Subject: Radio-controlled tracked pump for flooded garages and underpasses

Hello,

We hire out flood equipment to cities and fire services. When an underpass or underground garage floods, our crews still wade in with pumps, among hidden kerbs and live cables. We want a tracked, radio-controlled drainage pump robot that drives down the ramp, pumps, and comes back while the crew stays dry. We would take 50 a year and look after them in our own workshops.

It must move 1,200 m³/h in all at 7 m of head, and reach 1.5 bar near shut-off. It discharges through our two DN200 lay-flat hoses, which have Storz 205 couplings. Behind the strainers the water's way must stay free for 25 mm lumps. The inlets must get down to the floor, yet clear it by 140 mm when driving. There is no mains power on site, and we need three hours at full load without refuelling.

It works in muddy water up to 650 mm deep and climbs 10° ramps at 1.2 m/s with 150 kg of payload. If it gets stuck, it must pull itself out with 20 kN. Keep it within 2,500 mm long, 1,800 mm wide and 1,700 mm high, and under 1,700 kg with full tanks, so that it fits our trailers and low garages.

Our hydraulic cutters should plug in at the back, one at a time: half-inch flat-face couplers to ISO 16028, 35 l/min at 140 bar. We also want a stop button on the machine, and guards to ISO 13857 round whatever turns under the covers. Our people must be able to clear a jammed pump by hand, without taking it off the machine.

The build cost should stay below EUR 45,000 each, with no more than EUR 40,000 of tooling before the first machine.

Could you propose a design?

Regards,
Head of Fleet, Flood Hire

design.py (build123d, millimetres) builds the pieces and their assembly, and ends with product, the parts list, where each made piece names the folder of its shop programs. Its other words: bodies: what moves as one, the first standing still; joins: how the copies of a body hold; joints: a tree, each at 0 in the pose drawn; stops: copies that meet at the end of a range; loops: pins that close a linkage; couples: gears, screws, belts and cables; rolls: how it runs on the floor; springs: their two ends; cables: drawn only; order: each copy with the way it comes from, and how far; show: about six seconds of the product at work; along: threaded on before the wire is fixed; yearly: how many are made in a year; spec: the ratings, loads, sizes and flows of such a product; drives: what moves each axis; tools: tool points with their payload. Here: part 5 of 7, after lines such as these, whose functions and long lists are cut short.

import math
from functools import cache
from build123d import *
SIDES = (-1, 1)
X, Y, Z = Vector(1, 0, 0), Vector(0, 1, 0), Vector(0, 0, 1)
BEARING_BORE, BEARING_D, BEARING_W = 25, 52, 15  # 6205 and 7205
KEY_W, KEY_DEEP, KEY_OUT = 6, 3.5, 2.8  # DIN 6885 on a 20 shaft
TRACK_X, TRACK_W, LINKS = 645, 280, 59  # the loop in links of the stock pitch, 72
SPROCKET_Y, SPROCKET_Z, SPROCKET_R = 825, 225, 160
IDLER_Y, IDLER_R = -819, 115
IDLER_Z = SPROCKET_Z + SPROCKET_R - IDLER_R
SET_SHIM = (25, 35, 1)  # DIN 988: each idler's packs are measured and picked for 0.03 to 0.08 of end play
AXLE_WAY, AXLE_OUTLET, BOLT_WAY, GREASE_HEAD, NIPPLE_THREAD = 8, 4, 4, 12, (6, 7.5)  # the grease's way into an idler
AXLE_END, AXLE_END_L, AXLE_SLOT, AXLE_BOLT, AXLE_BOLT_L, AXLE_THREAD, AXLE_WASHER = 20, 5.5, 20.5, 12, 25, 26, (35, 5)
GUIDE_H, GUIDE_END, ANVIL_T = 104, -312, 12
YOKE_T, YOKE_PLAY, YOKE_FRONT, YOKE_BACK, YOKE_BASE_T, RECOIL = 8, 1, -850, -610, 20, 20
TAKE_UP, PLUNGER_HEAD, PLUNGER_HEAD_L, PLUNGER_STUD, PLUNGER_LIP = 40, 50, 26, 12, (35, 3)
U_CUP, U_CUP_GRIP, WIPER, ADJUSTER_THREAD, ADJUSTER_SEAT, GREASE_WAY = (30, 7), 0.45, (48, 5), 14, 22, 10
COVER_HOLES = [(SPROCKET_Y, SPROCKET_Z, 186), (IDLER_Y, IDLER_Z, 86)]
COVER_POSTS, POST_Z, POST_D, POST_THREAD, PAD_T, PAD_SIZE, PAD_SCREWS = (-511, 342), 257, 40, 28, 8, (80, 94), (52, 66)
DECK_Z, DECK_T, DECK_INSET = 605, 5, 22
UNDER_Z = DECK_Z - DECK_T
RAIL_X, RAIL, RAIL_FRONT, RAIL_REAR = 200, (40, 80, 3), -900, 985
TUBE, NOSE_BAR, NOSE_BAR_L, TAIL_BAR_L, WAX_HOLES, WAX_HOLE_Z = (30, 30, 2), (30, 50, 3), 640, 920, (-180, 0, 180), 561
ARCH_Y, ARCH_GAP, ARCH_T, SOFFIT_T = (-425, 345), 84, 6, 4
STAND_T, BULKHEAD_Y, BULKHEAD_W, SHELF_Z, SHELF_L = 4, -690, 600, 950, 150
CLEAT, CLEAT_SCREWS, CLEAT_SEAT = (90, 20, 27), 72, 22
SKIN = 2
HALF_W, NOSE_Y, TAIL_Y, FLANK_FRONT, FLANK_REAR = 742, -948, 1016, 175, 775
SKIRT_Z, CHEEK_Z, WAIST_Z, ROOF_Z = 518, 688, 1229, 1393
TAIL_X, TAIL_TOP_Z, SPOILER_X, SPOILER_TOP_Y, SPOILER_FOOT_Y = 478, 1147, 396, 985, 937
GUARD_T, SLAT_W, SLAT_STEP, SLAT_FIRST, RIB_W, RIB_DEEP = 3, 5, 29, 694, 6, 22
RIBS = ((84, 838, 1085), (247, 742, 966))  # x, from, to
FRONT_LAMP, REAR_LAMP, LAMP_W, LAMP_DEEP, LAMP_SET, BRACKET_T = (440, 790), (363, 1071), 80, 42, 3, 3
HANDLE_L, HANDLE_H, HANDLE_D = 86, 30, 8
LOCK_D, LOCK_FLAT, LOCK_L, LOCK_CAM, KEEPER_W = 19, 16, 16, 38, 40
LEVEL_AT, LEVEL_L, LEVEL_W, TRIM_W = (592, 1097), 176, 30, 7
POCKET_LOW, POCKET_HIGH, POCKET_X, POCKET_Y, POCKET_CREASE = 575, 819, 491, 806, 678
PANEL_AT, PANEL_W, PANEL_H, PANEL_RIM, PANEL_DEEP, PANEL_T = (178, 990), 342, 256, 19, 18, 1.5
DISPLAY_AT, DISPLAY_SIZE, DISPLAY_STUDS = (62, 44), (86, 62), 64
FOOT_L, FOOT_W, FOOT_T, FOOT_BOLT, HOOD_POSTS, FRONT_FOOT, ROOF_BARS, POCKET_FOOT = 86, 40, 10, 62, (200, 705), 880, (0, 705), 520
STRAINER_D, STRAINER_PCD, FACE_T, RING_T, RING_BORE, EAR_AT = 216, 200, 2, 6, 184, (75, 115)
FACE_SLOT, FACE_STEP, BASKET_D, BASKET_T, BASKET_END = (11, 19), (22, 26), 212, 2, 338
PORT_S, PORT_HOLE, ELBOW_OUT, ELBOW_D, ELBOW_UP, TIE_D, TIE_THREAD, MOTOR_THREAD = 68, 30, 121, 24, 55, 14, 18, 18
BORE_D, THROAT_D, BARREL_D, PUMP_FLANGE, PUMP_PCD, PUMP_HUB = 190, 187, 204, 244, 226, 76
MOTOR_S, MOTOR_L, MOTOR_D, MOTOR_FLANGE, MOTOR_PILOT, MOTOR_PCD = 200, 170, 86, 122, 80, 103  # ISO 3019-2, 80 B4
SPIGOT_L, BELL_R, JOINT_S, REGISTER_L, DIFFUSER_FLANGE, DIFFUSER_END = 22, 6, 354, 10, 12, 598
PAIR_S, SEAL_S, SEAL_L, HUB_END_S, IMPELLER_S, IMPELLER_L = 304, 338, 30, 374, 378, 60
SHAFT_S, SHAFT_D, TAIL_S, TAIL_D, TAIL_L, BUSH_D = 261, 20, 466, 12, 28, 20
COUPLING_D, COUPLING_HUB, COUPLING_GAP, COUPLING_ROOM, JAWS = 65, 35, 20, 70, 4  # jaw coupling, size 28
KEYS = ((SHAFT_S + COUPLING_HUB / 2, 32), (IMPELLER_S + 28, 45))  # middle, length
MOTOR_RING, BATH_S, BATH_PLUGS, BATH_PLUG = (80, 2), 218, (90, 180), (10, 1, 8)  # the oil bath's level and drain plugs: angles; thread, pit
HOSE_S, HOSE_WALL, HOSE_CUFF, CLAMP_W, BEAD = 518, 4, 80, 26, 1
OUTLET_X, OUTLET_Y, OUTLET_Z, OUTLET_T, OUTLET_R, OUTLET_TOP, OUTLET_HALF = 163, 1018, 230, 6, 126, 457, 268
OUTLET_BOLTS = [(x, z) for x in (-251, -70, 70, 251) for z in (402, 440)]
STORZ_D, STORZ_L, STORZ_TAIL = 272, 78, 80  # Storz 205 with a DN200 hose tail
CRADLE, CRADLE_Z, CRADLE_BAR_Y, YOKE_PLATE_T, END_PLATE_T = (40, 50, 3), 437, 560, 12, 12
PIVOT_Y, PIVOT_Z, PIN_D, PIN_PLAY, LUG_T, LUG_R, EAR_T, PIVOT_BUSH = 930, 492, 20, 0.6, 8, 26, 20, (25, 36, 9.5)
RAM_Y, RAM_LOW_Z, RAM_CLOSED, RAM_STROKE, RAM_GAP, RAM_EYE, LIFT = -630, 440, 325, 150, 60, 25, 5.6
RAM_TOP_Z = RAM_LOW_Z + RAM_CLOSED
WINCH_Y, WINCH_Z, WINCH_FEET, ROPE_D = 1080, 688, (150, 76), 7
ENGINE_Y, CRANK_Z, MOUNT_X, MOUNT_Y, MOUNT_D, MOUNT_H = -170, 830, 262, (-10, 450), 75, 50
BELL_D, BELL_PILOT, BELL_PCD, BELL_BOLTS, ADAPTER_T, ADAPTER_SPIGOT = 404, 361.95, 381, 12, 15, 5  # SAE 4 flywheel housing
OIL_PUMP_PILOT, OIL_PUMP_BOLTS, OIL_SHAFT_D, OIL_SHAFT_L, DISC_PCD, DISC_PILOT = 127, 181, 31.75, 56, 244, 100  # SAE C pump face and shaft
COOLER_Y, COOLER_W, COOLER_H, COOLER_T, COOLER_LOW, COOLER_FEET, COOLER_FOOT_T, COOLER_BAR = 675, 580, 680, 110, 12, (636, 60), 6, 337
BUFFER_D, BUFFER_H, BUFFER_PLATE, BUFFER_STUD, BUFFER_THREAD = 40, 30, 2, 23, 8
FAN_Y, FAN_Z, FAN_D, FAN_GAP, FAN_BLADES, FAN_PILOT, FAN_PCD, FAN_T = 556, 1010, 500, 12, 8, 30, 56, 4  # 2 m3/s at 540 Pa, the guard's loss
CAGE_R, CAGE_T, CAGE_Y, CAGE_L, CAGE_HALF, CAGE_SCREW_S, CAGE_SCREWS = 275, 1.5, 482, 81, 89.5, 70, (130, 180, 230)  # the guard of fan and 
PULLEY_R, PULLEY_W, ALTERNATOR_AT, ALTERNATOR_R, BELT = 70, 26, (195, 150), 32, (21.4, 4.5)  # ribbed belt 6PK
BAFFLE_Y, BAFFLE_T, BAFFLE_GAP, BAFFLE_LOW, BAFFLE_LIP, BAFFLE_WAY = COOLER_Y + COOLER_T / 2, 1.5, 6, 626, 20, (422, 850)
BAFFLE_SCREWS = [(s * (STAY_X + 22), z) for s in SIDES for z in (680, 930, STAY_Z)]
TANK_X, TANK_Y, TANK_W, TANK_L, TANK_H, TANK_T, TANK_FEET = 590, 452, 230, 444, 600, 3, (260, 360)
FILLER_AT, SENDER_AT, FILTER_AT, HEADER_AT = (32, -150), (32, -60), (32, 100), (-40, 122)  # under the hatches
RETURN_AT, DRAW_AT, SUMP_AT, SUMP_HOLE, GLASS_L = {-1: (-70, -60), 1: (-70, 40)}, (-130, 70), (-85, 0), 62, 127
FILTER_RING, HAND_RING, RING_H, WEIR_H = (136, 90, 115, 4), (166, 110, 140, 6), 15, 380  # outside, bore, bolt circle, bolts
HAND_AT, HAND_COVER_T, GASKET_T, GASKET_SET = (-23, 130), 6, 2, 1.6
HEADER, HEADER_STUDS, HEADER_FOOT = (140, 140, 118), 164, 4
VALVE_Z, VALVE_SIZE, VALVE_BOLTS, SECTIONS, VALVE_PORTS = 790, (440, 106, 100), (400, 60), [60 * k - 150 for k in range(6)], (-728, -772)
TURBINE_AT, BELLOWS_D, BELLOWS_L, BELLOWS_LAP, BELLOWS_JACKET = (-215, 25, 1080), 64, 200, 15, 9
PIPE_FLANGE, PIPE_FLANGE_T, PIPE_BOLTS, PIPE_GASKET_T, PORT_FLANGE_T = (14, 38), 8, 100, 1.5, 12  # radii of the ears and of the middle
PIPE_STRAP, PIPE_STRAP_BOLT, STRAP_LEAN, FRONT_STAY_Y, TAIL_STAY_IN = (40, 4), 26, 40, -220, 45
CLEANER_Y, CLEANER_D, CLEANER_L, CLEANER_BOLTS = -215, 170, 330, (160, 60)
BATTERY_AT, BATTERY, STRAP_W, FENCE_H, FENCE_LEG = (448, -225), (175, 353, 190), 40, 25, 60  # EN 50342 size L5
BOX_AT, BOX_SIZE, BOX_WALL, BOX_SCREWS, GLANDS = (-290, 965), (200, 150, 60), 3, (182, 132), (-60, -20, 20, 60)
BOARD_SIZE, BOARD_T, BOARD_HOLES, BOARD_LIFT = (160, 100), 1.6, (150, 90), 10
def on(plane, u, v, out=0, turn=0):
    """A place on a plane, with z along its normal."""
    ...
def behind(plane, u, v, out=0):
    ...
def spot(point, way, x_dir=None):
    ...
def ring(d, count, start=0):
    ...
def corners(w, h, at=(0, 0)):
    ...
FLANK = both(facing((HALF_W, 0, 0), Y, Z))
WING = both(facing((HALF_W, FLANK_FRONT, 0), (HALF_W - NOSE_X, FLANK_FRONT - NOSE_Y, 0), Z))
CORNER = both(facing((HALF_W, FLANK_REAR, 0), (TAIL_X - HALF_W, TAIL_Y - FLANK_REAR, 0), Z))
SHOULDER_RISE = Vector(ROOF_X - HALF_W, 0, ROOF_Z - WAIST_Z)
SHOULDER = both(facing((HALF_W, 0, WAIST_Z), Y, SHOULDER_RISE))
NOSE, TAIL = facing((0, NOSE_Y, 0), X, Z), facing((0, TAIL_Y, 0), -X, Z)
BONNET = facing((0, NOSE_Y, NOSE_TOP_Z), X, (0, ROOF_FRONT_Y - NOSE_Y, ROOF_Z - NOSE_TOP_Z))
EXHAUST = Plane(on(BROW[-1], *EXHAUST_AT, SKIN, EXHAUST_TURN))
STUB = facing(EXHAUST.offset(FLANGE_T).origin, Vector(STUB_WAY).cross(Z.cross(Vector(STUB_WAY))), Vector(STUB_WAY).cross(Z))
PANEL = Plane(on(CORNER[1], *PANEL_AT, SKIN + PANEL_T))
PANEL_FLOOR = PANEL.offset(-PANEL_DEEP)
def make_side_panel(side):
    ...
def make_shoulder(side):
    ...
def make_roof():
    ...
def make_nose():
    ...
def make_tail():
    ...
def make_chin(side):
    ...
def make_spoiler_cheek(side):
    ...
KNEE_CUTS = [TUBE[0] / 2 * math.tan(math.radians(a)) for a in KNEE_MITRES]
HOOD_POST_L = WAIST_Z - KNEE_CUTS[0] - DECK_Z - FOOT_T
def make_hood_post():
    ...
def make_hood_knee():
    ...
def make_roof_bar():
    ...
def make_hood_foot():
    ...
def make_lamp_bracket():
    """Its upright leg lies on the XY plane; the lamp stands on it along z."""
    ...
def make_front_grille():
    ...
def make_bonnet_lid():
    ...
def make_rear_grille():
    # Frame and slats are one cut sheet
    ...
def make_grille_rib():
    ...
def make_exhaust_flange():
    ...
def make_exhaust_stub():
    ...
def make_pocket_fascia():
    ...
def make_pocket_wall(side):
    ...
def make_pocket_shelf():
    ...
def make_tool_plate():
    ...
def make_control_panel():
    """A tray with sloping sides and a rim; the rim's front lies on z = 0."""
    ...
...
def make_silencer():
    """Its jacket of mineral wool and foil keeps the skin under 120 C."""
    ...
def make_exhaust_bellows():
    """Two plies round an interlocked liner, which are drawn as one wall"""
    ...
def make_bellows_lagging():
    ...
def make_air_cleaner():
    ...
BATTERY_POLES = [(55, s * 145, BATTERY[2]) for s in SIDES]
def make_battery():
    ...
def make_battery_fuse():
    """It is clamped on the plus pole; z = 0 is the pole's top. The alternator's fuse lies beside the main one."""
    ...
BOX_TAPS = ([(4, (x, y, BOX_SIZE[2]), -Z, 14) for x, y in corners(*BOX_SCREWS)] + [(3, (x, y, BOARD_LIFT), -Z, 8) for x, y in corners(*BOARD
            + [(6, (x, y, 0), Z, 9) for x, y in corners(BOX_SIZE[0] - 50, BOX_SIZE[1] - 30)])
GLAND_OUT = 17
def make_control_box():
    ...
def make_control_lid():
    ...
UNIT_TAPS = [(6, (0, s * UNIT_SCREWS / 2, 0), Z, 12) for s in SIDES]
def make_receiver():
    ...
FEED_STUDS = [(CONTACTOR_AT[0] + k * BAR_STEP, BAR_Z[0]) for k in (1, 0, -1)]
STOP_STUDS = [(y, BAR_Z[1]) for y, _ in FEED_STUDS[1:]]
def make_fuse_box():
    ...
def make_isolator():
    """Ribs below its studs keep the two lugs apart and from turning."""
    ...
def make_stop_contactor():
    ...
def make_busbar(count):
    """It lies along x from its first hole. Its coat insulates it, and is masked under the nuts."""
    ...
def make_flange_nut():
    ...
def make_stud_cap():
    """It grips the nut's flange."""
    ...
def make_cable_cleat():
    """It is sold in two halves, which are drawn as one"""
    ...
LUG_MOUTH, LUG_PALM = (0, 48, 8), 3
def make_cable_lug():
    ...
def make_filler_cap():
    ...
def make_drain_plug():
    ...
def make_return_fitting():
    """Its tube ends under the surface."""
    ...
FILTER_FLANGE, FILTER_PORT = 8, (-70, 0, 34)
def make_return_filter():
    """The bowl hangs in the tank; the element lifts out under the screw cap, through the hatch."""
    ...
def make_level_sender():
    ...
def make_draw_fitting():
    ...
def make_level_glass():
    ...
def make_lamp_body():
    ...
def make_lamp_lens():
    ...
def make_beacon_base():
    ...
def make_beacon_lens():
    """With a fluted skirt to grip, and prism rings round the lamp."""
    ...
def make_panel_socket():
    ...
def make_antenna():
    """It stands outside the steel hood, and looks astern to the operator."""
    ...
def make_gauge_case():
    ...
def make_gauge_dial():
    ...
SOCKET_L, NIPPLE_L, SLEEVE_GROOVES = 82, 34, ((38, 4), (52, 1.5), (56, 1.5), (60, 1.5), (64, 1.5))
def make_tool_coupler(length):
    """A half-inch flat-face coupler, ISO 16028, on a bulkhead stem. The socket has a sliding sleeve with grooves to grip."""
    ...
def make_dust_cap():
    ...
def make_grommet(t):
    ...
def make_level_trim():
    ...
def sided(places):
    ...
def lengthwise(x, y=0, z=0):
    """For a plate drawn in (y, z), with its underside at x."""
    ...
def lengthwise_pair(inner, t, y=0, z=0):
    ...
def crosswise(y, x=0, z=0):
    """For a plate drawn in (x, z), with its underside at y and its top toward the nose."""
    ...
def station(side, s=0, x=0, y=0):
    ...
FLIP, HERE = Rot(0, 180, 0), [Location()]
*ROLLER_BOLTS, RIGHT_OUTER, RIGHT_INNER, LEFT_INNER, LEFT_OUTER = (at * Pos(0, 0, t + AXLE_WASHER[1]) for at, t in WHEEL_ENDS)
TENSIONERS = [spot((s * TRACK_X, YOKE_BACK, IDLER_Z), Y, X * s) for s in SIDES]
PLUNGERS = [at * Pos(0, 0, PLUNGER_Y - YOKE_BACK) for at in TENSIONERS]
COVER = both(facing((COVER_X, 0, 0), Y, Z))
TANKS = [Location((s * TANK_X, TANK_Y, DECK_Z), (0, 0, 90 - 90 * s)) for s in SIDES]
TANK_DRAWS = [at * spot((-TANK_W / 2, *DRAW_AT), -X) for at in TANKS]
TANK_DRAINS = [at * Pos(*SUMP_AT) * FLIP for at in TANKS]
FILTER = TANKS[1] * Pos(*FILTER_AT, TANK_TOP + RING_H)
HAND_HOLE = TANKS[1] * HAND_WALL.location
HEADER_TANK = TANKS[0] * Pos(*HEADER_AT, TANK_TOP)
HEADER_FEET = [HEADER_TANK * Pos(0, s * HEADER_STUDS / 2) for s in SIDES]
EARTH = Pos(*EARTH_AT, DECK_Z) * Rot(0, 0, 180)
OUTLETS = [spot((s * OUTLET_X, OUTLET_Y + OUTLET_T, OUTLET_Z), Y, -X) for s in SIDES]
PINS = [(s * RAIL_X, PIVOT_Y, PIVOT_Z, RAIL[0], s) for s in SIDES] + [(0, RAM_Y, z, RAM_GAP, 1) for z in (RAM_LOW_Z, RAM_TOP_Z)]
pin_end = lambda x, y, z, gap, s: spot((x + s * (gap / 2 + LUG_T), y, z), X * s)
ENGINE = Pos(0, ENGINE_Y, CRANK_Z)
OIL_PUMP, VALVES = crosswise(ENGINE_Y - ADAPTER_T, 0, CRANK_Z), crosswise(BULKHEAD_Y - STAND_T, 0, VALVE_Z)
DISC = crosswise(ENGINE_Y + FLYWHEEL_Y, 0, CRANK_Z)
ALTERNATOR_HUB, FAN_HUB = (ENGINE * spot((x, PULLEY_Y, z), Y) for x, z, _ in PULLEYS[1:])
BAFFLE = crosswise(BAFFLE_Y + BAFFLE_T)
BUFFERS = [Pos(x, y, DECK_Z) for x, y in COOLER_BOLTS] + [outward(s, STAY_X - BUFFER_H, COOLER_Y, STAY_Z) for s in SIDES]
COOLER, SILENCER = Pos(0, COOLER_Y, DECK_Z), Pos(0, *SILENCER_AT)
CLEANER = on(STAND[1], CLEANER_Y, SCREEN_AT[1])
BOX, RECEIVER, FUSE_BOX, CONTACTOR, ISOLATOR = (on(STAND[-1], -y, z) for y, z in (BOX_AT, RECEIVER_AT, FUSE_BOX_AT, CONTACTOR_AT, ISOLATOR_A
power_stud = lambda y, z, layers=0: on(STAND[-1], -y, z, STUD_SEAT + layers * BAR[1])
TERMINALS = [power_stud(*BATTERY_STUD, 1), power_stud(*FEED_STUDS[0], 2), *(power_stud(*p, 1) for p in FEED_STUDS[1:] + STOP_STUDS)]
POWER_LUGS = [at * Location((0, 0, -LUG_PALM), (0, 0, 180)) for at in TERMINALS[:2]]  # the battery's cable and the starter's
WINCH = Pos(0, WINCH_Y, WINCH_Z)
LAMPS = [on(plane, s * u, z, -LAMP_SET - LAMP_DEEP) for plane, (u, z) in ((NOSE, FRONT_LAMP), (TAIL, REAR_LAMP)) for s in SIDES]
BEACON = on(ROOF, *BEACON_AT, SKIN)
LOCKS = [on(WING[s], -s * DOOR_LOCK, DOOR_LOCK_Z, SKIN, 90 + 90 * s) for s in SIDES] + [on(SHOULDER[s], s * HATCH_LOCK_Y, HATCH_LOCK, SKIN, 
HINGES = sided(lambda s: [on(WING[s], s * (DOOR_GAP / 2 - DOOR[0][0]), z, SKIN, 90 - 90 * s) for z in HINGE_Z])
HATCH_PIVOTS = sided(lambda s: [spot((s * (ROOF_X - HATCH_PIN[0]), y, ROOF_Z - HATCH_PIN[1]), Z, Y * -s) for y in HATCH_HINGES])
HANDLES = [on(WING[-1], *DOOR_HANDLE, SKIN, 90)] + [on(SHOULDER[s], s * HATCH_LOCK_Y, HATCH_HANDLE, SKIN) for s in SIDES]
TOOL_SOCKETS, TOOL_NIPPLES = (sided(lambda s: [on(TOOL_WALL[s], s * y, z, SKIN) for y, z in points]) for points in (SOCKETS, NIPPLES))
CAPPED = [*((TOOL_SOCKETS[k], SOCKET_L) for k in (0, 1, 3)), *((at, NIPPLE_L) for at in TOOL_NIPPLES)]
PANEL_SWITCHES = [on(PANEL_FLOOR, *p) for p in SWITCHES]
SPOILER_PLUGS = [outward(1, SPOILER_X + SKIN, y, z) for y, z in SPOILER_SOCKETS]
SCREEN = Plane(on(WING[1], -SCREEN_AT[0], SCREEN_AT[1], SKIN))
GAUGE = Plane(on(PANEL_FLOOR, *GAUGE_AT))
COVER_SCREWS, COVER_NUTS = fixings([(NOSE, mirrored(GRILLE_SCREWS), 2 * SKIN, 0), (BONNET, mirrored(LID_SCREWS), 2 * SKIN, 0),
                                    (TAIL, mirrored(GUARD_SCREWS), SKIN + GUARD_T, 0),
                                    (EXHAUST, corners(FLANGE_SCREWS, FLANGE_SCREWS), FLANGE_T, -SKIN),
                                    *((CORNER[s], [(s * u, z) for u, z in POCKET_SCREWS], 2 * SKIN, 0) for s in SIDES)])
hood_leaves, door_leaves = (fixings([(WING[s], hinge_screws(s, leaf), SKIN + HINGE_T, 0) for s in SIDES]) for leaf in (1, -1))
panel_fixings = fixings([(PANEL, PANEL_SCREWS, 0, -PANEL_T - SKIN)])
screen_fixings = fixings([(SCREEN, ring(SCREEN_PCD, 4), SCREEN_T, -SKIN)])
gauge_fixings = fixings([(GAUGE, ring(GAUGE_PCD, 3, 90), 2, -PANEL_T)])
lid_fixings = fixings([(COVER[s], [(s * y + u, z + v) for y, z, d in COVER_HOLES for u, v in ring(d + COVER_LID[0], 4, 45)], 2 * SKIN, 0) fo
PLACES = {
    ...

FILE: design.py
    "Axle bolt": [*ROLLER_BOLTS, RIGHT_INNER, LEFT_INNER],
    "Grease bolt": [RIGHT_OUTER, LEFT_OUTER],
    "Grease nipple": [at * Pos(0, 0, GREASE_HEAD) for at in (RIGHT_OUTER, LEFT_OUTER)],
    "Yoke arm": sided(lambda s: [Pos(s * TRACK_X, 0, 0) * at for at in lengthwise_pair(YOKE_GAP / 2, YOKE_T, 0, IDLER_Z)]),
    "Yoke base": [crosswise(YOKE_BACK, s * TRACK_X, IDLER_Z) for s in SIDES],
    "Recoil spring": TENSIONERS,
    "Grease cylinder": TENSIONERS,
    "Plunger": PLUNGERS,
    "Plunger seal": [at * Pos(0, 0, U_CUP_S) * FLIP for at in PLUNGERS],
    "Plunger wiper": [at * Pos(0, 0, GREASE_END - YOKE_BACK - WIPER[1]) for at in TENSIONERS],
    "Plunger nut": [at * Pos(0, 0, PLUNGER_L + ANVIL_T) for at in PLUNGERS],
    "Preload nut": [at * Pos(0, 0, -YOKE_BASE_T) * FLIP for at in TENSIONERS],
    "Grease valve": [at * spot((ADJUSTER_R, 0, ADJUSTER_S), X) for at in PLUNGERS],
    "Right track cover": [COVER[-1].location],
    "Left track cover": [COVER[1].location],
    "Hub lid": [on(COVER[s], s * SPROCKET_Y, SPROCKET_Z, SKIN) for s in SIDES],
    "Idler lid": [on(COVER[s], s * IDLER_Y, IDLER_Z, SKIN) for s in SIDES],
    "Track lid screw": lid_fixings[0], "Track lid nut": lid_fixings[1],
    "Post screw": sided(lambda s: [on(COVER[s], s * y, POST_Z, SKIN) for y in COVER_POSTS]),
    "Pad screw": sided(lambda s: [on(COVER[s], u, z, SKIN) for y in COVER_POSTS for u, z in corners(*PAD_SCREWS, (s * y, POST_Z))]),
    # Cradle and lift
    "Yoke plate": [crosswise(CRADLE_FRONT)],
    "Cradle rail": [spot((s * RAIL_X, (CRADLE_FRONT + CRADLE_REAR) / 2, CRADLE_Z), Y, X) for s in SIDES],
    "Cradle bar": [lengthwise(0, y, CRADLE_Z) for y in (CRADLE_FRONT + CRADLE[0] / 2, CRADLE_BAR_Y, CRADLE_REAR - CRADLE[0] / 2)],
    "End plate": [crosswise(OUTLET_Y)],
    "Pivot ear": [lengthwise(s * RAIL_X - EAR_T / 2, PIVOT_Y, PIVOT_Z) for s in SIDES],
    "Pivot bush": sided(lambda s: [spot((s * RAIL_X + way * EAR_T / 2, PIVOT_Y, PIVOT_Z), X * way) for way in SIDES]),
    "Ram lug": lengthwise_pair(RAM_GAP / 2, LUG_T, RAM_Y, RAM_LOW_Z),
    "Ram barrel": [spot((0, RAM_Y, RAM_TOP_Z), -Z, -X)],
    "Ram rod": [spot((0, RAM_Y, RAM_TOP_Z), -Z, -X)],
    "Ram spacer": [spot((s * RAM_GAP / 2, RAM_Y, z), X * -s) for z in (RAM_LOW_Z, RAM_TOP_Z) for s in SIDES],
    "Pivot pin": [pin_end(*p) for p in PINS[:2]],
    "Ram pin": [pin_end(*p) for p in PINS[2:]],
    "Pin washer": [pin_end(*p[:4], -p[4]) * Pos(0, 0, PIN_PLAY) for p in PINS],
    "Pin nut": [pin_end(*p[:4], -p[4]) * Pos(0, 0, PIN_PLAY + 3) for p in PINS],
    "Outlet plate": [crosswise(OUTLET_Y + OUTLET_T)],
    "Outlet bolt": [spot((x, OUTLET_Y + OUTLET_T, z), Y) for x, z in OUTLET_BOLTS],
    "Storz coupling": OUTLETS,
    "Storz gasket": OUTLETS,
    "Storz screw": [at * Pos(x, y, -OUTLET_T - END_PLATE_T) * FLIP for at in OUTLETS for x, y in ring(PUMP_PCD, 4, 45)],
    "Discharge hose": [station(s, HOSE_S) * Rot(0, 0, -s * HOSE_DROP) for s in SIDES],
    "Hose clamp": sided(lambda s: [at * Rot(0, 0, 90 + 90 * s) for at in (station(s, HOSE_S + 24), OUTLETS[s > 0] * Pos(0, 0, 17 - STORZ_TAIL))]),
    # Water pumps
    "Inlet housing": [station(s) for s in SIDES],
    "Diffuser": [station(s) for s in SIDES],
    "Wear ring": [station(s, JOINT_S - REGISTER_L) for s in SIDES],
    "O-ring": [station(s, O_RING_S) for s in SIDES],
    "Motor O-ring": [station(s, MOTOR_S + GLAND_DEEP / 2) for s in SIDES],
    "Tail bush": [station(s, TAIL_S) for s in SIDES],
    "Pump shaft": [station(s) for s in SIDES],
    "Pump bearing inner": sided(lambda s: [station(s, PAIR_S + k * BEARING_W) for k in range(2)]),
    "Pump bearing outer": sided(lambda s: [station(s, PAIR_S + k * BEARING_W) for k in range(2)]),
    "Circlip": sided(lambda s: [station(s, PAIR_S - 2), station(s, SEAL_END)]),
    "Seal sleeve": [station(s, SEAL_S) for s in SIDES],
    "Pump seal": [station(s, SEAL_S) for s in SIDES],
    "Bath plug": sided(lambda s: [station(s) * radial(angle, BATH_S, MOTOR_FLANGE / 2).location for angle in BATH_PLUGS]),
    "Coupling key": [station(s) * spot((SHAFT_D / 2 - KEY_DEEP, 0, KEYS[0][0]), X, Z) for s in SIDES],
    "Impeller key": [station(s) * spot((SHAFT_D / 2 - KEY_DEEP, 0, KEYS[1][0]), X, Z) for s in SIDES],
    "Impeller": [station(s, IMPELLER_S) for s in SIDES],
    "Impeller washer": [station(s, IMPELLER_S + IMPELLER_L) for s in SIDES],
    "Impeller nut": [station(s, IMPELLER_S + IMPELLER_L + 3) for s in SIDES],
    "Coupling hub": sided(lambda s: [station(s, COUPLING_S), station(s, COLLAR_S) * Rot(180, 0, 0)]),
    "Coupling spider": [station(s, COUPLING_S + COUPLING_HUB) for s in SIDES],
    "Pump motor": [station(s) for s in SIDES],
    "Motor shaft": [station(s) for s in SIDES],
    "Motor screw": sided(lambda s: [station(s, MOTOR_S - 12, x, y) * FLIP for x, y in ring(MOTOR_PCD, 4, 45)]),
    "Motor elbow": sided(lambda s: [station(s) * spot((way * MOTOR_D / 2, 0, PORT_S), X * way, Y) for way in SIDES]),
    "Drain union": [station(s) * spot(MOTOR_DRAIN, DRAIN_WAY) for s in SIDES],
    "Pump screw": sided(lambda s: [station(s, BASKET_FLANGE_S, *p) * FLIP for p in PUMP_BOLTS]),
    "Case screw": sided(lambda s: [station(s, BASKET_FLANGE_S, *p) * FLIP for p in CASE_BOLTS]),
    "Basket": [station(s) for s in SIDES],
    "Basket flange": [station(s, BASKET_FLANGE_S) for s in SIDES],
    "Basket trap": [station(s) for s in SIDES],
    "Trap nut": sided(lambda s: [station(s) * radial(*p, TRAP_NUT_R).location * FLIP for p in TRAP_BOLTS]),
    "Trap screw": sided(lambda s: [station(s) * radial(*p, BASKET_D / 2 + BASKET_T).location for p in TRAP_BOLTS]),
    "Strainer ring": [station(s, FACE_T) for s in SIDES],
    "Strainer face": [station(-1), station(1) * Rot(0, 0, 60)],
    "Face screw": sided(lambda s: [station(s, 0, x, y) * FLIP for x, y in ring(STRAINER_PCD, 6)]),
    "Tie rod": sided(lambda s: [station(s, FACE_T + RING_T, *p) for p in EARS]),
    "Ear screw": sided(lambda s: [station(s, FACE_T, *p) * FLIP for p in EARS]),
    "Tie screw": sided(lambda s: [station(s, YOKE_PLATE_S + YOKE_PLATE_T, *p) for p in EARS]),
    # Power pack
    "Mount lower plate": [Pos(x, y, DECK_Z) for x, y in MOUNTS],
    "Mount rubber": [Pos(x, y, DECK_Z) for x, y in MOUNTS],
    "Mount upper plate": [Pos(x, y, DECK_Z + MOUNT_H) * FLIP for x, y in MOUNTS],
    "Mount nut": [Pos(x, y, UNDER_Z) * FLIP for x, y in MOUNTS] + [Pos(x, y, DECK_Z + MOUNT_H + 12) for x, y in MOUNTS],
    "Engine": [ENGINE],
    "Crankshaft": [ENGINE],
    "Engine filter": [ENGINE * Pos(at) for _, at, *_ in FILTER_TAPS],
    "Drive disc": [DISC],
    "Disc screw": [DISC * Pos(x, y, 8) for x, y in ring(DISC_PCD, 6)],
    "Adapter plate": [crosswise(ENGINE_Y, 0, CRANK_Z)],
    "Adapter screw": [OIL_PUMP * Pos(x, y) for x, y in ring(BELL_PCD, BELL_BOLTS, 15)],
    "Oil pump": [OIL_PUMP],
    "Oil pump shaft": [OIL_PUMP],
    "Oil pump screw": [OIL_PUMP * Pos(x, y, 20) for x, y in ring(OIL_PUMP_BOLTS, 2)],
    "Pump elbow": [OIL_PUMP * PRESSURE_PORT],
    "Cooler": [COOLER],
    "Buffer foot": BUFFERS,
    "Buffer rubber": BUFFERS,
    "Buffer head": BUFFERS,
    "Buffer bolt": [at * Pos(0, 0, BUFFER_H + STAND_T) for at in BUFFERS[-2:]],
    "Guard band": CAGES,
    "Right guard front": [crosswise(CAGE_Y, 0, FAN_Z)],
    "Left guard front": [crosswise(CAGE_Y, 0, FAN_Z)],
    "Guard screw": [at * Pos(0, 0, CAGE_T) for at in CAGE_BOLTS],
    "Fan pulley": [FAN_HUB],
    "Alternator pulley": [ALTERNATOR_HUB],
    "Fan belt": [ENGINE * crosswise(PULLEY_Y + (PULLEY_W + BELT[0]) / 2)],
    "Fan": [FAN_HUB * Pos(0, 0, FAN_SEAT)],
    "Fan bolt": [FAN_HUB * Pos(x, y, FAN_SEAT + FAN_T) for x, y in ring(FAN_PCD, 4)],
    "Air baffle": [BAFFLE],
    "Baffle screw": [BAFFLE * Pos(x, z) * FLIP for x, z in BAFFLE_SCREWS],
    "Baffle grommet": [BAFFLE * Pos(*BAFFLE_WAY)],
    "Baffle seal": [crosswise(BAFFLE_Y)],
    "Header tank": [HEADER_TANK],
    "Weld stud": HEADER_FEET,
    "Stud nut": [at * Pos(0, 0, HEADER_FOOT) for at in HEADER_FEET],
    "Cooler bolt": [at * Pos(0, 0, BUFFER_H + COOLER_FOOT_T) for at in BUFFERS[:-2]],
    "Valve bank": [VALVES],
    "Valve bolt": [VALVES * Pos(x, y, -STAND_T) * FLIP for x, y in corners(*VALVE_BOLTS)],
    "Valve elbow": [VALVES * at for at in VALVE_ENDS],
    "Silencer": [SILENCER],
    "Silencer bolt": [Pos(x, y, SHELF_Z + 4) for x, y in SILENCER_BOLTS],
    "Silencer nut": [Pos(x, y, SHELF_Z - STAND_T) * FLIP for x, y in SILENCER_BOLTS],
    "Pipe gasket": PIPE_JOINTS,
    "Pipe flange": [at * Pos(0, 0, PIPE_GASKET_T) for at in PIPE_JOINTS],
    "Pipe bolt": [at * Pos(x, y, FLANGE_BACK) for at in PIPE_JOINTS for x, y in ring(PIPE_BOLTS, 2)],
    "Exhaust bellows": [PIPE_JOINTS[0] * Pos(0, 0, FLANGE_BACK)],
    "Bellows lagging": [PIPE_JOINTS[0] * Pos(0, 0, FLANGE_BACK + 10)],
    "Front pipe": HERE, "Tailpipe": HERE, "Front lagging": HERE, "Tail lagging": HERE,
    "Front stay": [FRONT_STAY.location],
    "Tail stay": [TAIL_STAY.location],
    "Stay bolt": [Pos(x, y, DECK_Z + PIPE_STRAP[1]) for x, y in PIPE_STAY_BOLTS],
    "Air cleaner": [CLEANER],
    "Cleaner bolt": [CLEANER * Pos(x, y, -STAND_T) * FLIP for x, y in corners(*CLEANER_BOLTS)],
    "Tank floor": TANKS,
    "Tank outer wall": TANKS,
    "Fuel tank wall": TANKS[:1],
    "Oil tank wall": TANKS[1:],
    "Fuel tank lid": [TANKS[0] * Pos(0, 0, TANK_H)],
    "Oil tank lid": [TANKS[1] * Pos(0, 0, TANK_H)],
    "Tank weir": [TANKS[1] * crosswise(SUMP_AT[1] + TANK_T / 2, 0, TANK_T)],
    "Filter ring": [FILTER * Pos(0, 0, -RING_H)],
    "Hand hole ring": [HAND_HOLE],
    "Hand hole gasket": [HAND_HOLE * Pos(0, 0, RING_H - (GASKET_T - GASKET_SET) / 2)],
    "Hand hole cover": [HAND_HOLE * Pos(0, 0, RING_H + GASKET_SET)],
    "Hand hole bolt": [HAND_HOLE * Pos(x, y, RING_H + GASKET_SET + HAND_COVER_T) for x, y in ring_bolts(HAND_RING)],
    "Tank boss": [*sided(lambda s: [TANKS[s > 0] * Pos(x, y, TANK_TOP) for x, y in LID_PORTS[s]] + [TANK_DRAINS[s > 0]]), TANK_DRAWS[0]],
    "Drain plug": [at * Pos(0, 0, BOSS_L) for at in TANK_DRAINS],
    "Suction stub": TANK_DRAWS[1:],
    "Filler cap": [at * Pos(*FILLER_AT, TANK_TOP + BOSS_L) for at in TANKS],
    "Return fitting": [TANKS[s > 0] * Pos(*RETURN_AT[s], TANK_TOP + BOSS_L) for s in SIDES],
    "Return filter": [FILTER],
    "Filter screw": [FILTER * Pos(x, y, FILTER_FLANGE) for x, y in ring_bolts(FILTER_RING)],
    "Level sender": [at * Pos(*SENDER_AT, TANK_TOP + BOSS_L) for at in TANKS],
    "Draw fitting": [TANK_DRAWS[0] * Pos(0, 0, BOSS_L)],
    "Level glass": [at * lengthwise(TANK_W / 2, GLASS_Y, GLASS_Z) for at in TANKS],
    "Glass nut": [at * spot((TANK_W / 2 - TANK_T, GLASS_Y, GLASS_Z + k * GLASS_L / 2), -X) for at in TANKS for k in SIDES],
    "Tank bolt": [Pos(x, y, DECK_Z + TANK_T) for x, y in TANK_BOLTS],
    "Deck pad": [Pos(x, y, UNDER_Z) * FLIP for x, y in DECK_BOLTS],
    "Winch": [WINCH],
    "Winch drum": [WINCH],
    "Winch rope": [WINCH],
    "Winch bolt": [Pos(x, y, DECK_Z) * FLIP for x, y in corners(*WINCH_FEET, (0, WINCH_Y))],
    # Electrics
    "Battery": [Pos(*BATTERY_AT, DECK_Z)],
    "Battery fuse": [Pos(*BATTERY_AT, DECK_Z) * Pos(BATTERY_POLES[0])],
    "Battery fence": [Location((BATTERY_AT[0], BATTERY_AT[1] + s * (BATTERY[1] / 2 + 0.3), DECK_Z), (0, 0, 90 - 90 * s)) for s in SIDES],
    "Battery strap": [Pos(*BATTERY_AT, DECK_Z)],
    "Strap bolt": [Pos(x, y, DECK_Z + SKIN) for x, y in STRAP_BOLTS],
    "Control box": [BOX],
    "Controller board": [BOX * Pos(0, 0, BOARD_LIFT)],
    "Board screw": [BOX * Pos(x, y, BOARD_LIFT + BOARD_T) for x, y in corners(*BOARD_HOLES)],
    "Box gland": [BOX * spot((x, -BOX_SIZE[1] / 2, GLAND_OUT), -Y) for x in GLANDS],
    "Control lid": [BOX * Pos(0, 0, BOX_SIZE[2])],
    "Lid screw": [BOX * Pos(x, y, BOX_SIZE[2] + 4) for x, y in corners(*BOX_SCREWS)],
    "Receiver": [RECEIVER],
    "Fuse box": [FUSE_BOX],
    "Isolator": [ISOLATOR],
    "Stop contactor": [CONTACTOR],
    "Feed bar": [power_stud(*FEED_STUDS[0])],
    "Stop bar": [power_stud(*STOP_STUDS[0])],
    "Power lug": POWER_LUGS,
    "Terminal nut": TERMINALS,
    "Stud cap": TERMINALS,
    "Cable cleat": CLEAT_PLACES,
    "Cleat screw": [Pos(x, y, DECK_Z + CLEAT_SEAT) for x, y in CLEAT_BOLTS],
    "Earth lug": [EARTH],
    "Earth bolt": [EARTH * Pos(0, 0, LUG_PALM)],
    "Stand screw": [at * Pos(p) * Pos(0, 0, -STAND_T) * FLIP
                    for at, taps in ((BOX, BOX_TAPS[-4:]), *((at, UNIT_TAPS) for at in (RECEIVER, FUSE_BOX, CONTACTOR, ISOLATOR))) for _, p, *_ in taps],
    # Hood
    "Roof": HERE, "Right shoulder": HERE, "Left shoulder": HERE, "Right side panel": HERE, "Left side panel": HERE,
    "Tail panel": HERE, "Right chin": HERE, "Left chin": HERE,
    "Nose panel": [NOSE.location],
    "Right spoiler cheek": [lengthwise(-SPOILER_X - SKIN)],
    "Left spoiler cheek": [lengthwise(SPOILER_X)],

    "Hood foot": [spot(p.origin, Z, p.z_dir) for p in HOOD_FEET + POCKET_FEET],
    "Hood post": sided(lambda s: [spot((s * (HALF_W - TUBE[0] / 2), y, DECK_Z + FOOT_T + HOOD_POST_L / 2), Z, X * s) for y in HOOD_POSTS]),
    "Hood knee": [on(SHOULDER[s], s * HOOD_POSTS[1], (SHOULDER_RISE.length + KNEE_CUTS[0] - KNEE_CUTS[1]) / 2, -TUBE[0] / 2) * spot((0, 0, 0), Y, Z)
                  for s in SIDES],
    "Roof bar": [spot((0, y, ROOF_Z - TUBE[0] / 2), X, Z) for y in ROOF_BARS],
    "Hood bolt": [Pos(x, y, UNDER_Z) * FLIP for x, y in FOOT_BOLTS],
    "Cover nut": COVER_NUTS,
    "Cover screw": COVER_SCREWS,
    "Front grille": [on(NOSE, 0, 0, SKIN)],
    "Bonnet lid": [on(BONNET, 0, 0, SKIN)],
    "Rear grille": [on(TAIL, 0, 0, SKIN)],
    "Grille rib": [on(TAIL, s * x, (low + high) / 2, SKIN) * spot((GUARD_T / 2, 0, 0), -X, Y) for x, low, high in RIBS for s in SIDES],
    "Exhaust flange": [EXHAUST.location],
    "Exhaust stub": [STUB.location],
    "Lamp bracket": [at * Pos(0, 0, -BRACKET_T) for at in LAMPS],
    "Lamp body": LAMPS,
    "Lamp lens": LAMPS,
    "Lamp screw": [at * Pos(0, 0, -BRACKET_T) * FLIP for at in LAMPS] + [BEACON * Pos(0, 0, -SKIN) * FLIP],
    "Beacon base": [BEACON],
    "Beacon lens": [BEACON],
    "Beacon socket": SPOILER_PLUGS[:1],
    "Antenna": SPOILER_PLUGS[1:],
    "Socket nut": [at * Pos(0, 0, -SKIN) * FLIP for at in SPOILER_PLUGS],
    "Level trim": [on(FLANK[1], *LEVEL_AT)],
    "Pocket fascia": [behind(CORNER[-1], 0, 0, 2 * SKIN), on(CORNER[1], 0, 0, SKIN)],
    "Right pocket wall": HERE, "Left pocket wall": HERE,
    "Pocket shelf": [Pos(0, 0, z) * FLIP for z in (POCKET_LOW, POCKET_HIGH + SKIN)] + [Pos(0, 0, z) for z in (POCKET_LOW - SKIN, POCKET_HIGH)],
    "Tool plate": lengthwise_pair(POCKET_X, SKIN),
    "Tool socket": TOOL_SOCKETS,
    "Tool nipple": TOOL_NIPPLES,
    "Coupler nut": [at * Pos(0, 0, -2 * SKIN) * FLIP for at in TOOL_SOCKETS + TOOL_NIPPLES],
    "Dust cap": [at * Pos(0, 0, length) * Rot(0, 0, -45) for at, length in CAPPED],
    "Control panel": [PANEL.location],
    "Panel screw": panel_fixings[0],
    "Panel clinch nut": panel_fixings[1],
    "Gauge case": [GAUGE.location],
    "Gauge dial": [GAUGE.location],
    "Gauge screw": gauge_fixings[0],
    "Gauge clinch nut": gauge_fixings[1],
    "Display": [on(PANEL_FLOOR, *DISPLAY_AT)],
    "Display screw": [behind(PANEL_FLOOR, DISPLAY_AT[0] + s * DISPLAY_STUDS / 2, DISPLAY_AT[1], -PANEL_T) for s in SIDES],
    "Charge lamp": PANEL_SWITCHES[0:1], "Key switch": PANEL_SWITCHES[1:2], "Mode switch": PANEL_SWITCHES[2:3], "Stop button": PANEL_SWITCHES[3:],
    "Switch nut": [at * Pos(0, 0, -PANEL_T) * FLIP for at in PANEL_SWITCHES],
    # Doors and hatches
    "Right door": [WING[-1].location], "Left door": [WING[1].location], "Right hatch": [SHOULDER[-1].location], "Left hatch": [SHOULDER[1].location],
    "Hinge fixed leaf": HINGES,
    "Hinge door leaf": HINGES,
    "Jamb screw": hood_leaves[0], "Jamb nut": hood_leaves[1], "Door screw": door_leaves[0], "Door nut": door_leaves[1],
    "Hatch pivot": HATCH_PIVOTS,
    "Hatch knuckle": HATCH_PIVOTS,
    "Keeper": [at * Pos(0, 0, -LOCK_L) for at in LOCKS],
    "Lock barrel": LOCKS,
    "Lock cam": LOCKS,
    "Lock nut": [at * Pos(0, 0, -SKIN) * FLIP for at in LOCKS],
    "Handle": HANDLES,
    "Handle screw": [at * Pos(s * HANDLE_L / 2, 0, -SKIN) * FLIP for at in HANDLES for s in SIDES],
    "Intake screen": [SCREEN.location],
    "Screen screw": screen_fixings[0], "Screen nut": screen_fixings[1],
}


def copies(name, piece):
    return [at * piece for at in PLACES[name]]


if __name__ == "__main__":
    assembly = Compound(children=[
        *copies("Deck", make_deck()),  # Deck
        *copies("Deck rail", make_deck_rail()),  # Deck rail
        *copies("Nose bar", make_nose_bar()),  # Nose bar
        *copies("Wax screw", make_button_screw(5, 8)),  # Wax screw
        *copies("Tail screw", make_tapping_screw(4.8, 9.5)),  # Tail screw
        *copies("Tail bar", make_tail_bar()),  # Tail bar
        *copies("Arch", make_arch()),  # Arch
        *copies("Arch grommet", make_grommet(ARCH_T)),  # Arch grommet
        *copies("Deck grommet", make_grommet(DECK_T)),  # Deck grommet
        *copies("Soffit", make_soffit()),  # Soffit
        *copies("Inner plate", make_inner_plate()),  # Inner plate
        *copies("Drive plate", make_drive_plate()),  # Drive plate
        *copies("Outer plate", make_outer_plate()),  # Outer plate
        *copies("Frame web", make_frame_web()),  # Frame web
        *copies("Frame cap", make_frame_cap()),  # Frame cap
        *copies("Anvil", make_anvil()),  # Anvil
        *copies("Cover post", make_cover_post()),  # Cover post
        *copies("Cover pad", make_cover_pad()),  # Cover pad
        *copies("Pivot lug", make_pivot_lug()),  # Pivot lug
        *copies("Bulkhead", make_bulkhead()),  # Bulkhead
        *copies("Ram tower", make_ram_tower()),  # Ram tower
        *copies("Electrics stand", make_stand(-1)),  # Electrics stand
        *copies("Cleaner stand", make_stand(1)),  # Cleaner stand
        *copies("Right cooler post", make_cooler_post(-1)),  # Right cooler post
        *copies("Left cooler post", make_cooler_post(1)),  # Left cooler post
        *copies("Winch plate", make_winch_plate()),  # Winch plate
        *copies("Hose hanger", make_hose_hanger()),  # Hose hanger
        *copies("Track", make_track()),  # Track
        *copies("Drive case", make_drive_case()),  # Drive case
        *copies("Drive hub", make_drive_hub()),  # Drive hub
        *copies("Drive screw", make_cap_screw(12, 35)),  # Drive screw
        *copies("Sprocket", make_sprocket()),  # Sprocket
        *copies("Sprocket screw", make_cap_screw(12, 35)),  # Sprocket screw
        *copies("Roller", make_roller()),  # Roller
        *copies("Roller axle", make_axle(ROLLER_JOURNAL)),  # Roller axle
        *copies("Idler", make_idler()),  # Idler
        *copies("Idler axle", make_idler_axle()),  # Idler axle
        *copies("Wheel sleeve", make_wheel_sleeve()),  # Wheel sleeve
        *copies("Idler sleeve", make_idler_sleeve()),  # Idler sleeve
        *copies("Idler shim", make_washer(*SET_SHIM)),  # Idler shim
        *copies("Wheel bearing inner", make_bearing_inner()),  # Wheel bearing inner
        *copies("Wheel bearing outer", make_bearing_outer()),  # Wheel bearing outer
        *copies("Idler bearing cone", make_taper_cone()),  # Idler bearing cone
        *copies("Idler bearing cup", make_taper_cup()),  # Idler bearing cup
        *copies("Wheel seal", make_shaft_seal()),  # Wheel seal
        *copies("Idler seal", make_shaft_seal()),  # Idler seal
        *copies("Wheel shim", make_wheel_shim()),  # Wheel shim
        *copies("Axle washer", make_washer(AXLE_BOLT + 1, *AXLE_WASHER)),  # Axle washer
        *copies("Axle bolt", make_bolt(AXLE_BOLT, AXLE_BOLT_L)),  # Axle bolt
        *copies("Grease bolt", make_grease_bolt()),  # Grease bolt
        *copies("Grease nipple", make_grease_nipple_nipple()),  # Grease nipple
        *copies("Yoke arm", make_yoke_arm()),  # Yoke arm
        *copies("Yoke base", make_yoke_base()),  # Yoke base
        *copies("Recoil spring", make_recoil_spring()),  # Recoil spring
        *copies("Grease cylinder", make_grease_cylinder()),  # Grease cylinder
        *copies("Plunger", make_plunger()),  # Plunger
        *copies("Plunger seal", make_u_cup()),  # Plunger seal
        *copies("Plunger wiper", make_wiper()),  # Plunger wiper
        *copies("Plunger nut", make_lock_nut(PLUNGER_STUD)),  # Plunger nut
        *copies("Preload nut", make_lock_nut(20)),  # Preload nut
        *copies("Grease valve", make_grease_valve()),  # Grease valve
        *copies("Right track cover", make_track_cover(-1)),  # Right track cover
        *copies("Left track cover", make_track_cover(1)),  # Left track cover
        *copies("Hub lid", make_cover_lid(COVER_HOLES[0][2])),  # Hub lid
        *copies("Idler lid", make_cover_lid(COVER_HOLES[1][2])),  # Idler lid
        *copies("Track lid screw", make_button_screw(6, 12)),  # Track lid screw
        *copies("Track lid nut", make_clinch_nut(6)),  # Track lid nut
        *copies("Post screw", make_cap_screw(16, 30)),  # Post screw
        *copies("Pad screw", make_button_screw(8, 12)),  # Pad screw
        *copies("Yoke plate", make_yoke_plate()),  # Yoke plate
        *copies("Cradle rail", make_cradle_rail()),  # Cradle rail
        *copies("Cradle bar", make_cradle_bar()),  # Cradle bar
        *copies("End plate", make_end_plate()),  # End plate
        *copies("Pivot ear", make_pivot_ear()),  # Pivot ear
        *copies("Pivot bush", make_pivot_bush()),  # Pivot bush
        *copies("Ram lug", make_ram_lug()),  # Ram lug
        *copies("Ram barrel", make_ram_barrel()),  # Ram barrel
        *copies("Ram rod", make_ram_rod()),  # Ram rod
        *copies("Ram spacer", make_ram_spacer()),  # Ram spacer
        *copies("Pivot pin", make_pin(RAIL[0])),  # Pivot pin
        *copies("Ram pin", make_pin(RAM_GAP)),  # Ram pin
        *copies("Pin washer", make_washer()),  # Pin washer
        *copies("Pin nut", make_lock_nut(16)),  # Pin nut
        *copies("Outlet plate", make_outlet_plate()),  # Outlet plate
        *copies("Outlet bolt", make_bolt(10, 16)),  # Outlet bolt
        *copies("Storz coupling", make_storz()),  # Storz coupling
        *copies("Storz gasket", make_storz_gasket()),  # Storz gasket
        *copies("Storz screw", make_cap_screw(8, 30)),  # Storz screw
        *copies("Discharge hose", make_discharge_hose()),  # Discharge hose
        *copies("Hose clamp", make_hose_clamp()),  # Hose clamp
        *copies("Inlet housing", make_inlet_housing()),  # Inlet housing
        *copies("Diffuser", make_diffuser()),  # Diffuser
        *copies("Wear ring", make_wear_ring()),  # Wear ring
        *copies("O-ring", make_o_ring(BARREL_D - 5, 3)),  # O-ring
        *copies("Motor O-ring", make_o_ring(*MOTOR_RING)),  # Motor O-ring
        *copies("Tail bush", make_tail_bush()),  # Tail bush
        *copies("Pump shaft", make_pump_shaft()),  # Pump shaft
        *copies("Pump bearing inner", make_bearing_inner()),  # Pump bearing inner
        *copies("Pump bearing outer", make_bearing_outer()),  # Pump bearing outer
        *copies("Circlip", make_circlip()),  # Circlip
        *copies("Seal sleeve", make_seal_sleeve()),  # Seal sleeve
        *copies("Pump seal", make_pump_seal()),  # Pump seal
        *copies("Bath plug", make_bath_plug()),  # Bath plug
        *copies("Coupling key", make_key(KEYS[0][1])),  # Coupling key
        *copies("Impeller key", make_key(KEYS[1][1])),  # Impeller key
        *copies("Impeller", make_impeller()),  # Impeller
        *copies("Impeller washer", make_washer()),  # Impeller washer
        *copies("Impeller nut", make_lock_nut(16)),  # Impeller nut
        *copies("Coupling hub", make_coupling_hub()),  # Coupling hub
        *copies("Coupling spider", make_coupling_spider()),  # Coupling spider
        *copies("Pump motor", make_pump_motor()),  # Pump motor
        *copies("Motor shaft", make_motor_shaft()),  # Motor shaft
        *copies("Motor screw", make_cap_screw(8, 25)),  # Motor screw
        *copies("Motor elbow", make_motor_elbow()),  # Motor elbow
        *copies("Drain union", make_drain_union()),  # Drain union
        *copies("Pump screw", make_cap_screw(8, 45)),  # Pump screw
        *copies("Case screw", make_cap_screw(8, 35)),  # Case screw
        *copies("Basket", make_basket()),  # Basket
        *copies("Basket flange", make_basket_flange()),  # Basket flange
        *copies("Basket trap", make_basket_trap()),  # Basket trap
        *copies("Trap nut", make_weld_nut(6)),  # Trap nut
        *copies("Trap screw", make_button_screw(6, 10)),  # Trap screw
        *copies("Strainer ring", make_strainer_ring()),  # Strainer ring
        *copies("Strainer face", make_strainer_face()),  # Strainer face
        *copies("Face screw", make_button_screw(5, 8)),  # Face screw
        *copies("Tie rod", make_tie_rod()),  # Tie rod
        *copies("Ear screw", make_button_screw(8, 20)),  # Ear screw
        *copies("Tie screw", make_cap_screw(8, 25)),  # Tie screw
        *copies("Mount lower plate", make_mount_plate()),  # Mount lower plate
        *copies("Mount rubber", make_mount_rubber()),  # Mount rubber
        *copies("Mount upper plate", make_mount_plate()),  # Mount upper plate
        *copies("Mount nut", make_lock_nut(12)),  # Mount nut
        *copies("Engine", make_engine()),  # Engine
        *copies("Crankshaft", make_crankshaft()),  # Crankshaft
        *copies("Engine filter", make_filter()),  # Engine filter
        *copies("Drive disc", make_drive_disc()),  # Drive disc
        *copies("Disc screw", make_cap_screw(10, 25)),  # Disc screw
        *copies("Adapter plate", make_adapter_plate()),  # Adapter plate
        *copies("Adapter screw", make_cap_screw(10, 35)),  # Adapter screw
        *copies("Oil pump", make_oil_pump()),  # Oil pump
        *copies("Oil pump shaft", make_oil_pump_shaft()),  # Oil pump shaft
        *copies("Oil pump screw", make_cap_screw(16, 40)),  # Oil pump screw
        *copies("Pump elbow", make_hose_elbow(*PUMP_ELBOW)),  # Pump elbow
        *copies("Cooler", make_cooler()),  # Cooler
        *copies("Buffer foot", make_buffer_foot()),  # Buffer foot
        *copies("Buffer rubber", make_buffer_rubber()),  # Buffer rubber
        *copies("Buffer head", make_buffer_head()),  # Buffer head
        *copies("Buffer bolt", make_bolt(8, 10)),  # Buffer bolt
        *copies("Guard band", make_guard_band()),  # Guard band
        *copies("Right guard front", make_guard_front(-1)),  # Right guard front
        *copies("Left guard front", make_guard_front(1)),  # Left guard front
        *copies("Guard screw", make_button_screw(6, 10)),  # Guard screw
        *copies("Fan pulley", make_fan_pulley()),  # Fan pulley
        *copies("Alternator pulley", make_alternator_pulley()),  # Alternator pulley
        *copies("Fan belt", make_fan_belt()),  # Fan belt
        *copies("Fan", make_fan()),  # Fan
        *copies("Fan bolt", make_bolt(8, 20)),  # Fan bolt
        *copies("Air baffle", make_air_baffle()),  # Air baffle
        *copies("Baffle screw", make_button_screw(6, 12)),  # Baffle screw
        *copies("Baffle grommet", make_grommet(BAFFLE_T)),  # Baffle grommet
        *copies("Baffle seal", make_baffle_seal()),  # Baffle seal
        *copies("Header tank", make_header_tank()),  # Header tank
        *copies("Weld stud", make_weld_stud()),  # Weld stud
        *copies("Stud nut", make_lock_nut(8)),  # Stud nut
        *copies("Cooler bolt", make_bolt(8, 12)),  # Cooler bolt
        *copies("Valve bank", make_valve_bank()),  # Valve bank
        *copies("Valve bolt", make_bolt(10, 20)),  # Valve bolt
        *copies("Valve elbow", make_hose_elbow(*VALVE_ELBOW)),  # Valve elbow
        *copies("Silencer", make_silencer()),  # Silencer
        *copies("Silencer bolt", make_bolt(8, 20)),  # Silencer bolt
        *copies("Silencer nut", make_lock_nut(8)),  # Silencer nut
        *copies("Pipe gasket", make_pipe_flange(PIPE_GASKET_T)),  # Pipe gasket
        *copies("Pipe flange", make_pipe_flange()),  # Pipe flange
        *copies("Pipe bolt", make_bolt(8, 20)),  # Pipe bolt
        *copies("Exhaust bellows", make_exhaust_bellows()),  # Exhaust bellows
        *copies("Bellows lagging", make_bellows_lagging()),  # Bellows lagging
        *copies("Front pipe", make_exhaust_pipe(FRONT_PIPE)),  # Front pipe
        *copies("Tailpipe", make_exhaust_pipe(TAILPIPE)),  # Tailpipe
        *copies("Front lagging", make_pipe_lagging(FRONT_PIPE, (BELLOWS_LAP + 1, 14), FRONT_STAY, make_front_stay())),  # Front lagging
        *copies("Tail lagging", make_pipe_lagging(TAILPIPE, (14, 10), TAIL_STAY, make_tail_stay())),  # Tail lagging
        *copies("Front stay", make_front_stay()),  # Front stay
        *copies("Tail stay", make_tail_stay()),  # Tail stay
        *copies("Stay bolt", make_bolt(8, 20)),  # Stay bolt
        *copies("Air cleaner", make_air_cleaner()),  # Air cleaner
        *copies("Cleaner bolt", make_bolt(8, 16)),  # Cleaner bolt
        *copies("Tank floor", make_tank_floor()),  # Tank floor
        *copies("Tank outer wall", make_tank_wall()),  # Tank outer wall
        *copies("Fuel tank wall", make_tank_wall(BOSS_HOLE)),  # Fuel tank wall
        *copies("Oil tank wall", make_tank_wall(SUCTION_HOLE, HAND_RING[1])),  # Oil tank wall
        *copies("Fuel tank lid", make_tank_lid(-1)),  # Fuel tank lid
        *copies("Oil tank lid", make_tank_lid(1)),  # Oil tank lid
        *copies("Tank weir", make_tank_weir()),  # Tank weir
        *copies("Filter ring", make_tank_ring(FILTER_RING)),  # Filter ring
        *copies("Hand hole ring", make_tank_ring(HAND_RING)),  # Hand hole ring
        *copies("Hand hole gasket", make_hand_gasket()),  # Hand hole gasket
        *copies("Hand hole cover", make_hand_cover()),  # Hand hole cover
        *copies("Hand hole bolt", make_bolt(8, 20)),  # Hand hole bolt
        *copies("Tank boss", make_tank_boss()),  # Tank boss
        *copies("Drain plug", make_drain_plug()),  # Drain plug
        *copies("Suction stub", make_suction_stub()),  # Suction stub
        *copies("Filler cap", make_filler_cap()),  # Filler cap
        *copies("Return fitting", make_return_fitting()),  # Return fitting
        *copies("Return filter", make_return_filter()),  # Return filter
        *copies("Filter screw", make_cap_screw(8, 20)),  # Filter screw
        *copies("Level sender", make_level_sender()),  # Level sender
        *copies("Draw fitting", make_draw_fitting()),  # Draw fitting
        *copies("Level glass", make_level_glass()),  # Level glass
        *copies("Glass nut", make_weld_nut(12)),  # Glass nut
        *copies("Tank bolt", make_bolt(8, 20)),  # Tank bolt
        *copies("Deck pad", make_deck_pad()),  # Deck pad
        *copies("Winch", make_winch_body()),  # Winch
        *copies("Winch drum", make_winch_drum()),  # Winch drum
        *copies("Winch rope", make_winch_rope()),  # Winch rope
        *copies("Winch bolt", make_bolt(10, 30)),  # Winch bolt
        *copies("Battery", make_battery()),  # Battery
        *copies("Battery fuse", make_battery_fuse()),  # Battery fuse
        *copies("Battery fence", make_battery_fence()),  # Battery fence
        *copies("Battery strap", make_battery_strap()),  # Battery strap
        *copies("Strap bolt", make_bolt(8, 20)),  # Strap bolt
        *copies("Control box", make_control_box()),  # Control box
        *copies("Controller board", make_controller_board()),  # Controller board
        *copies("Board screw", make_cap_screw(3, 8)),  # Board screw
        *copies("Box gland", make_gland()),  # Box gland
        *copies("Control lid", make_control_lid()),  # Control lid
        *copies("Lid screw", make_cap_screw(4, 12)),  # Lid screw
        *copies("Receiver", make_receiver()),  # Receiver
        *copies("Fuse box", make_fuse_box()),  # Fuse box
        *copies("Isolator", make_isolator()),  # Isolator
        *copies("Stop contactor", make_stop_contactor()),  # Stop contactor
        *copies("Feed bar", make_busbar(len(FEED_STUDS))),  # Feed bar
        *copies("Stop bar", make_busbar(len(STOP_STUDS))),  # Stop bar
        *copies("Power lug", make_cable_lug()),  # Power lug
        *copies("Terminal nut", make_flange_nut()),  # Terminal nut
        *copies("Stud cap", make_stud_cap()),  # Stud cap
        *copies("Cable cleat", make_cable_cleat()),  # Cable cleat
        *copies("Cleat screw", make_cap_screw(6, 30)),  # Cleat screw
        *copies("Earth lug", make_cable_lug()),  # Earth lug
        *copies("Earth bolt", make_bolt(8, 16)),  # Earth bolt
        *copies("Stand screw", make_cap_screw(6, 12)),  # Stand screw
        *copies("Roof", make_roof()),  # Roof
        *copies("Right shoulder", make_shoulder(-1)),  # Right shoulder
        *copies("Left shoulder", make_shoulder(1)),  # Left shoulder
        *copies("Right side panel", make_side_panel(-1)),  # Right side panel
        *copies("Left side panel", make_side_panel(1)),  # Left side panel
        *copies("Tail panel", make_tail()),  # Tail panel
        *copies("Right chin", make_chin(-1)),  # Right chin
        *copies("Left chin", make_chin(1)),  # Left chin
        *copies("Nose panel", make_nose()),  # Nose panel
        *copies("Right spoiler cheek", make_spoiler_cheek(-1)),  # Right spoiler cheek
        *copies("Left spoiler cheek", make_spoiler_cheek(1)),  # Left spoiler cheek
        *copies("Hood foot", make_hood_foot()),  # Hood foot
        *copies("Hood post", make_hood_post()),  # Hood post
        *copies("Hood knee", make_hood_knee()),  # Hood knee
        *copies("Roof bar", make_roof_bar()),  # Roof bar
        *copies("Hood bolt", make_bolt(10, 16)),  # Hood bolt
        *copies("Cover nut", make_clinch_nut(6)),  # Cover nut
        *copies("Cover screw", make_button_screw(6, 12)),  # Cover screw
        *copies("Front grille", make_front_grille()),  # Front grille
        *copies("Bonnet lid", make_bonnet_lid()),  # Bonnet lid
        *copies("Rear grille", make_rear_grille()),  # Rear grille
        *copies("Grille rib", make_grille_rib()),  # Grille rib
        *copies("Exhaust flange", make_exhaust_flange()),  # Exhaust flange
        *copies("Exhaust stub", make_exhaust_stub()),  # Exhaust stub
        *copies("Lamp bracket", make_lamp_bracket()),  # Lamp bracket
        *copies("Lamp body", make_lamp_body()),  # Lamp body
        *copies("Lamp lens", make_lamp_lens()),  # Lamp lens
        *copies("Lamp screw", make_cap_screw(8, 16)),  # Lamp screw
        *copies("Beacon base", make_beacon_base()),  # Beacon base
        *copies("Beacon lens", make_beacon_lens()),  # Beacon lens
        *copies("Beacon socket", make_panel_socket()),  # Beacon socket
        *copies("Antenna", make_antenna()),  # Antenna
        *copies("Socket nut", make_panel_nut(22, 27, 5)),  # Socket nut
        *copies("Level trim", make_level_trim()),  # Level trim
        *copies("Pocket fascia", make_pocket_fascia()),  # Pocket fascia
        *copies("Right pocket wall", make_pocket_wall(-1)),  # Right pocket wall
        *copies("Left pocket wall", make_pocket_wall(1)),  # Left pocket wall
        *copies("Pocket shelf", make_pocket_shelf()),  # Pocket shelf
        *copies("Tool plate", make_tool_plate()),  # Tool plate
        *copies("Tool socket", make_tool_coupler(SOCKET_L)),  # Tool socket
        *copies("Tool nipple", make_tool_coupler(NIPPLE_L)),  # Tool nipple
        *copies("Coupler nut", make_panel_nut(22, 27, 5)),  # Coupler nut
        *copies("Dust cap", make_dust_cap()),  # Dust cap
        *copies("Control panel", make_control_panel()),  # Control panel
        *copies("Panel screw", make_button_screw(4, 8)),  # Panel screw
        *copies("Panel clinch nut", make_clinch_nut(4)),  # Panel clinch nut
        *copies("Gauge case", make_gauge_case()),  # Gauge case
        *copies("Gauge dial", make_gauge_dial()),  # Gauge dial
        *copies("Gauge screw", make_button_screw(4, 8)),  # Gauge screw
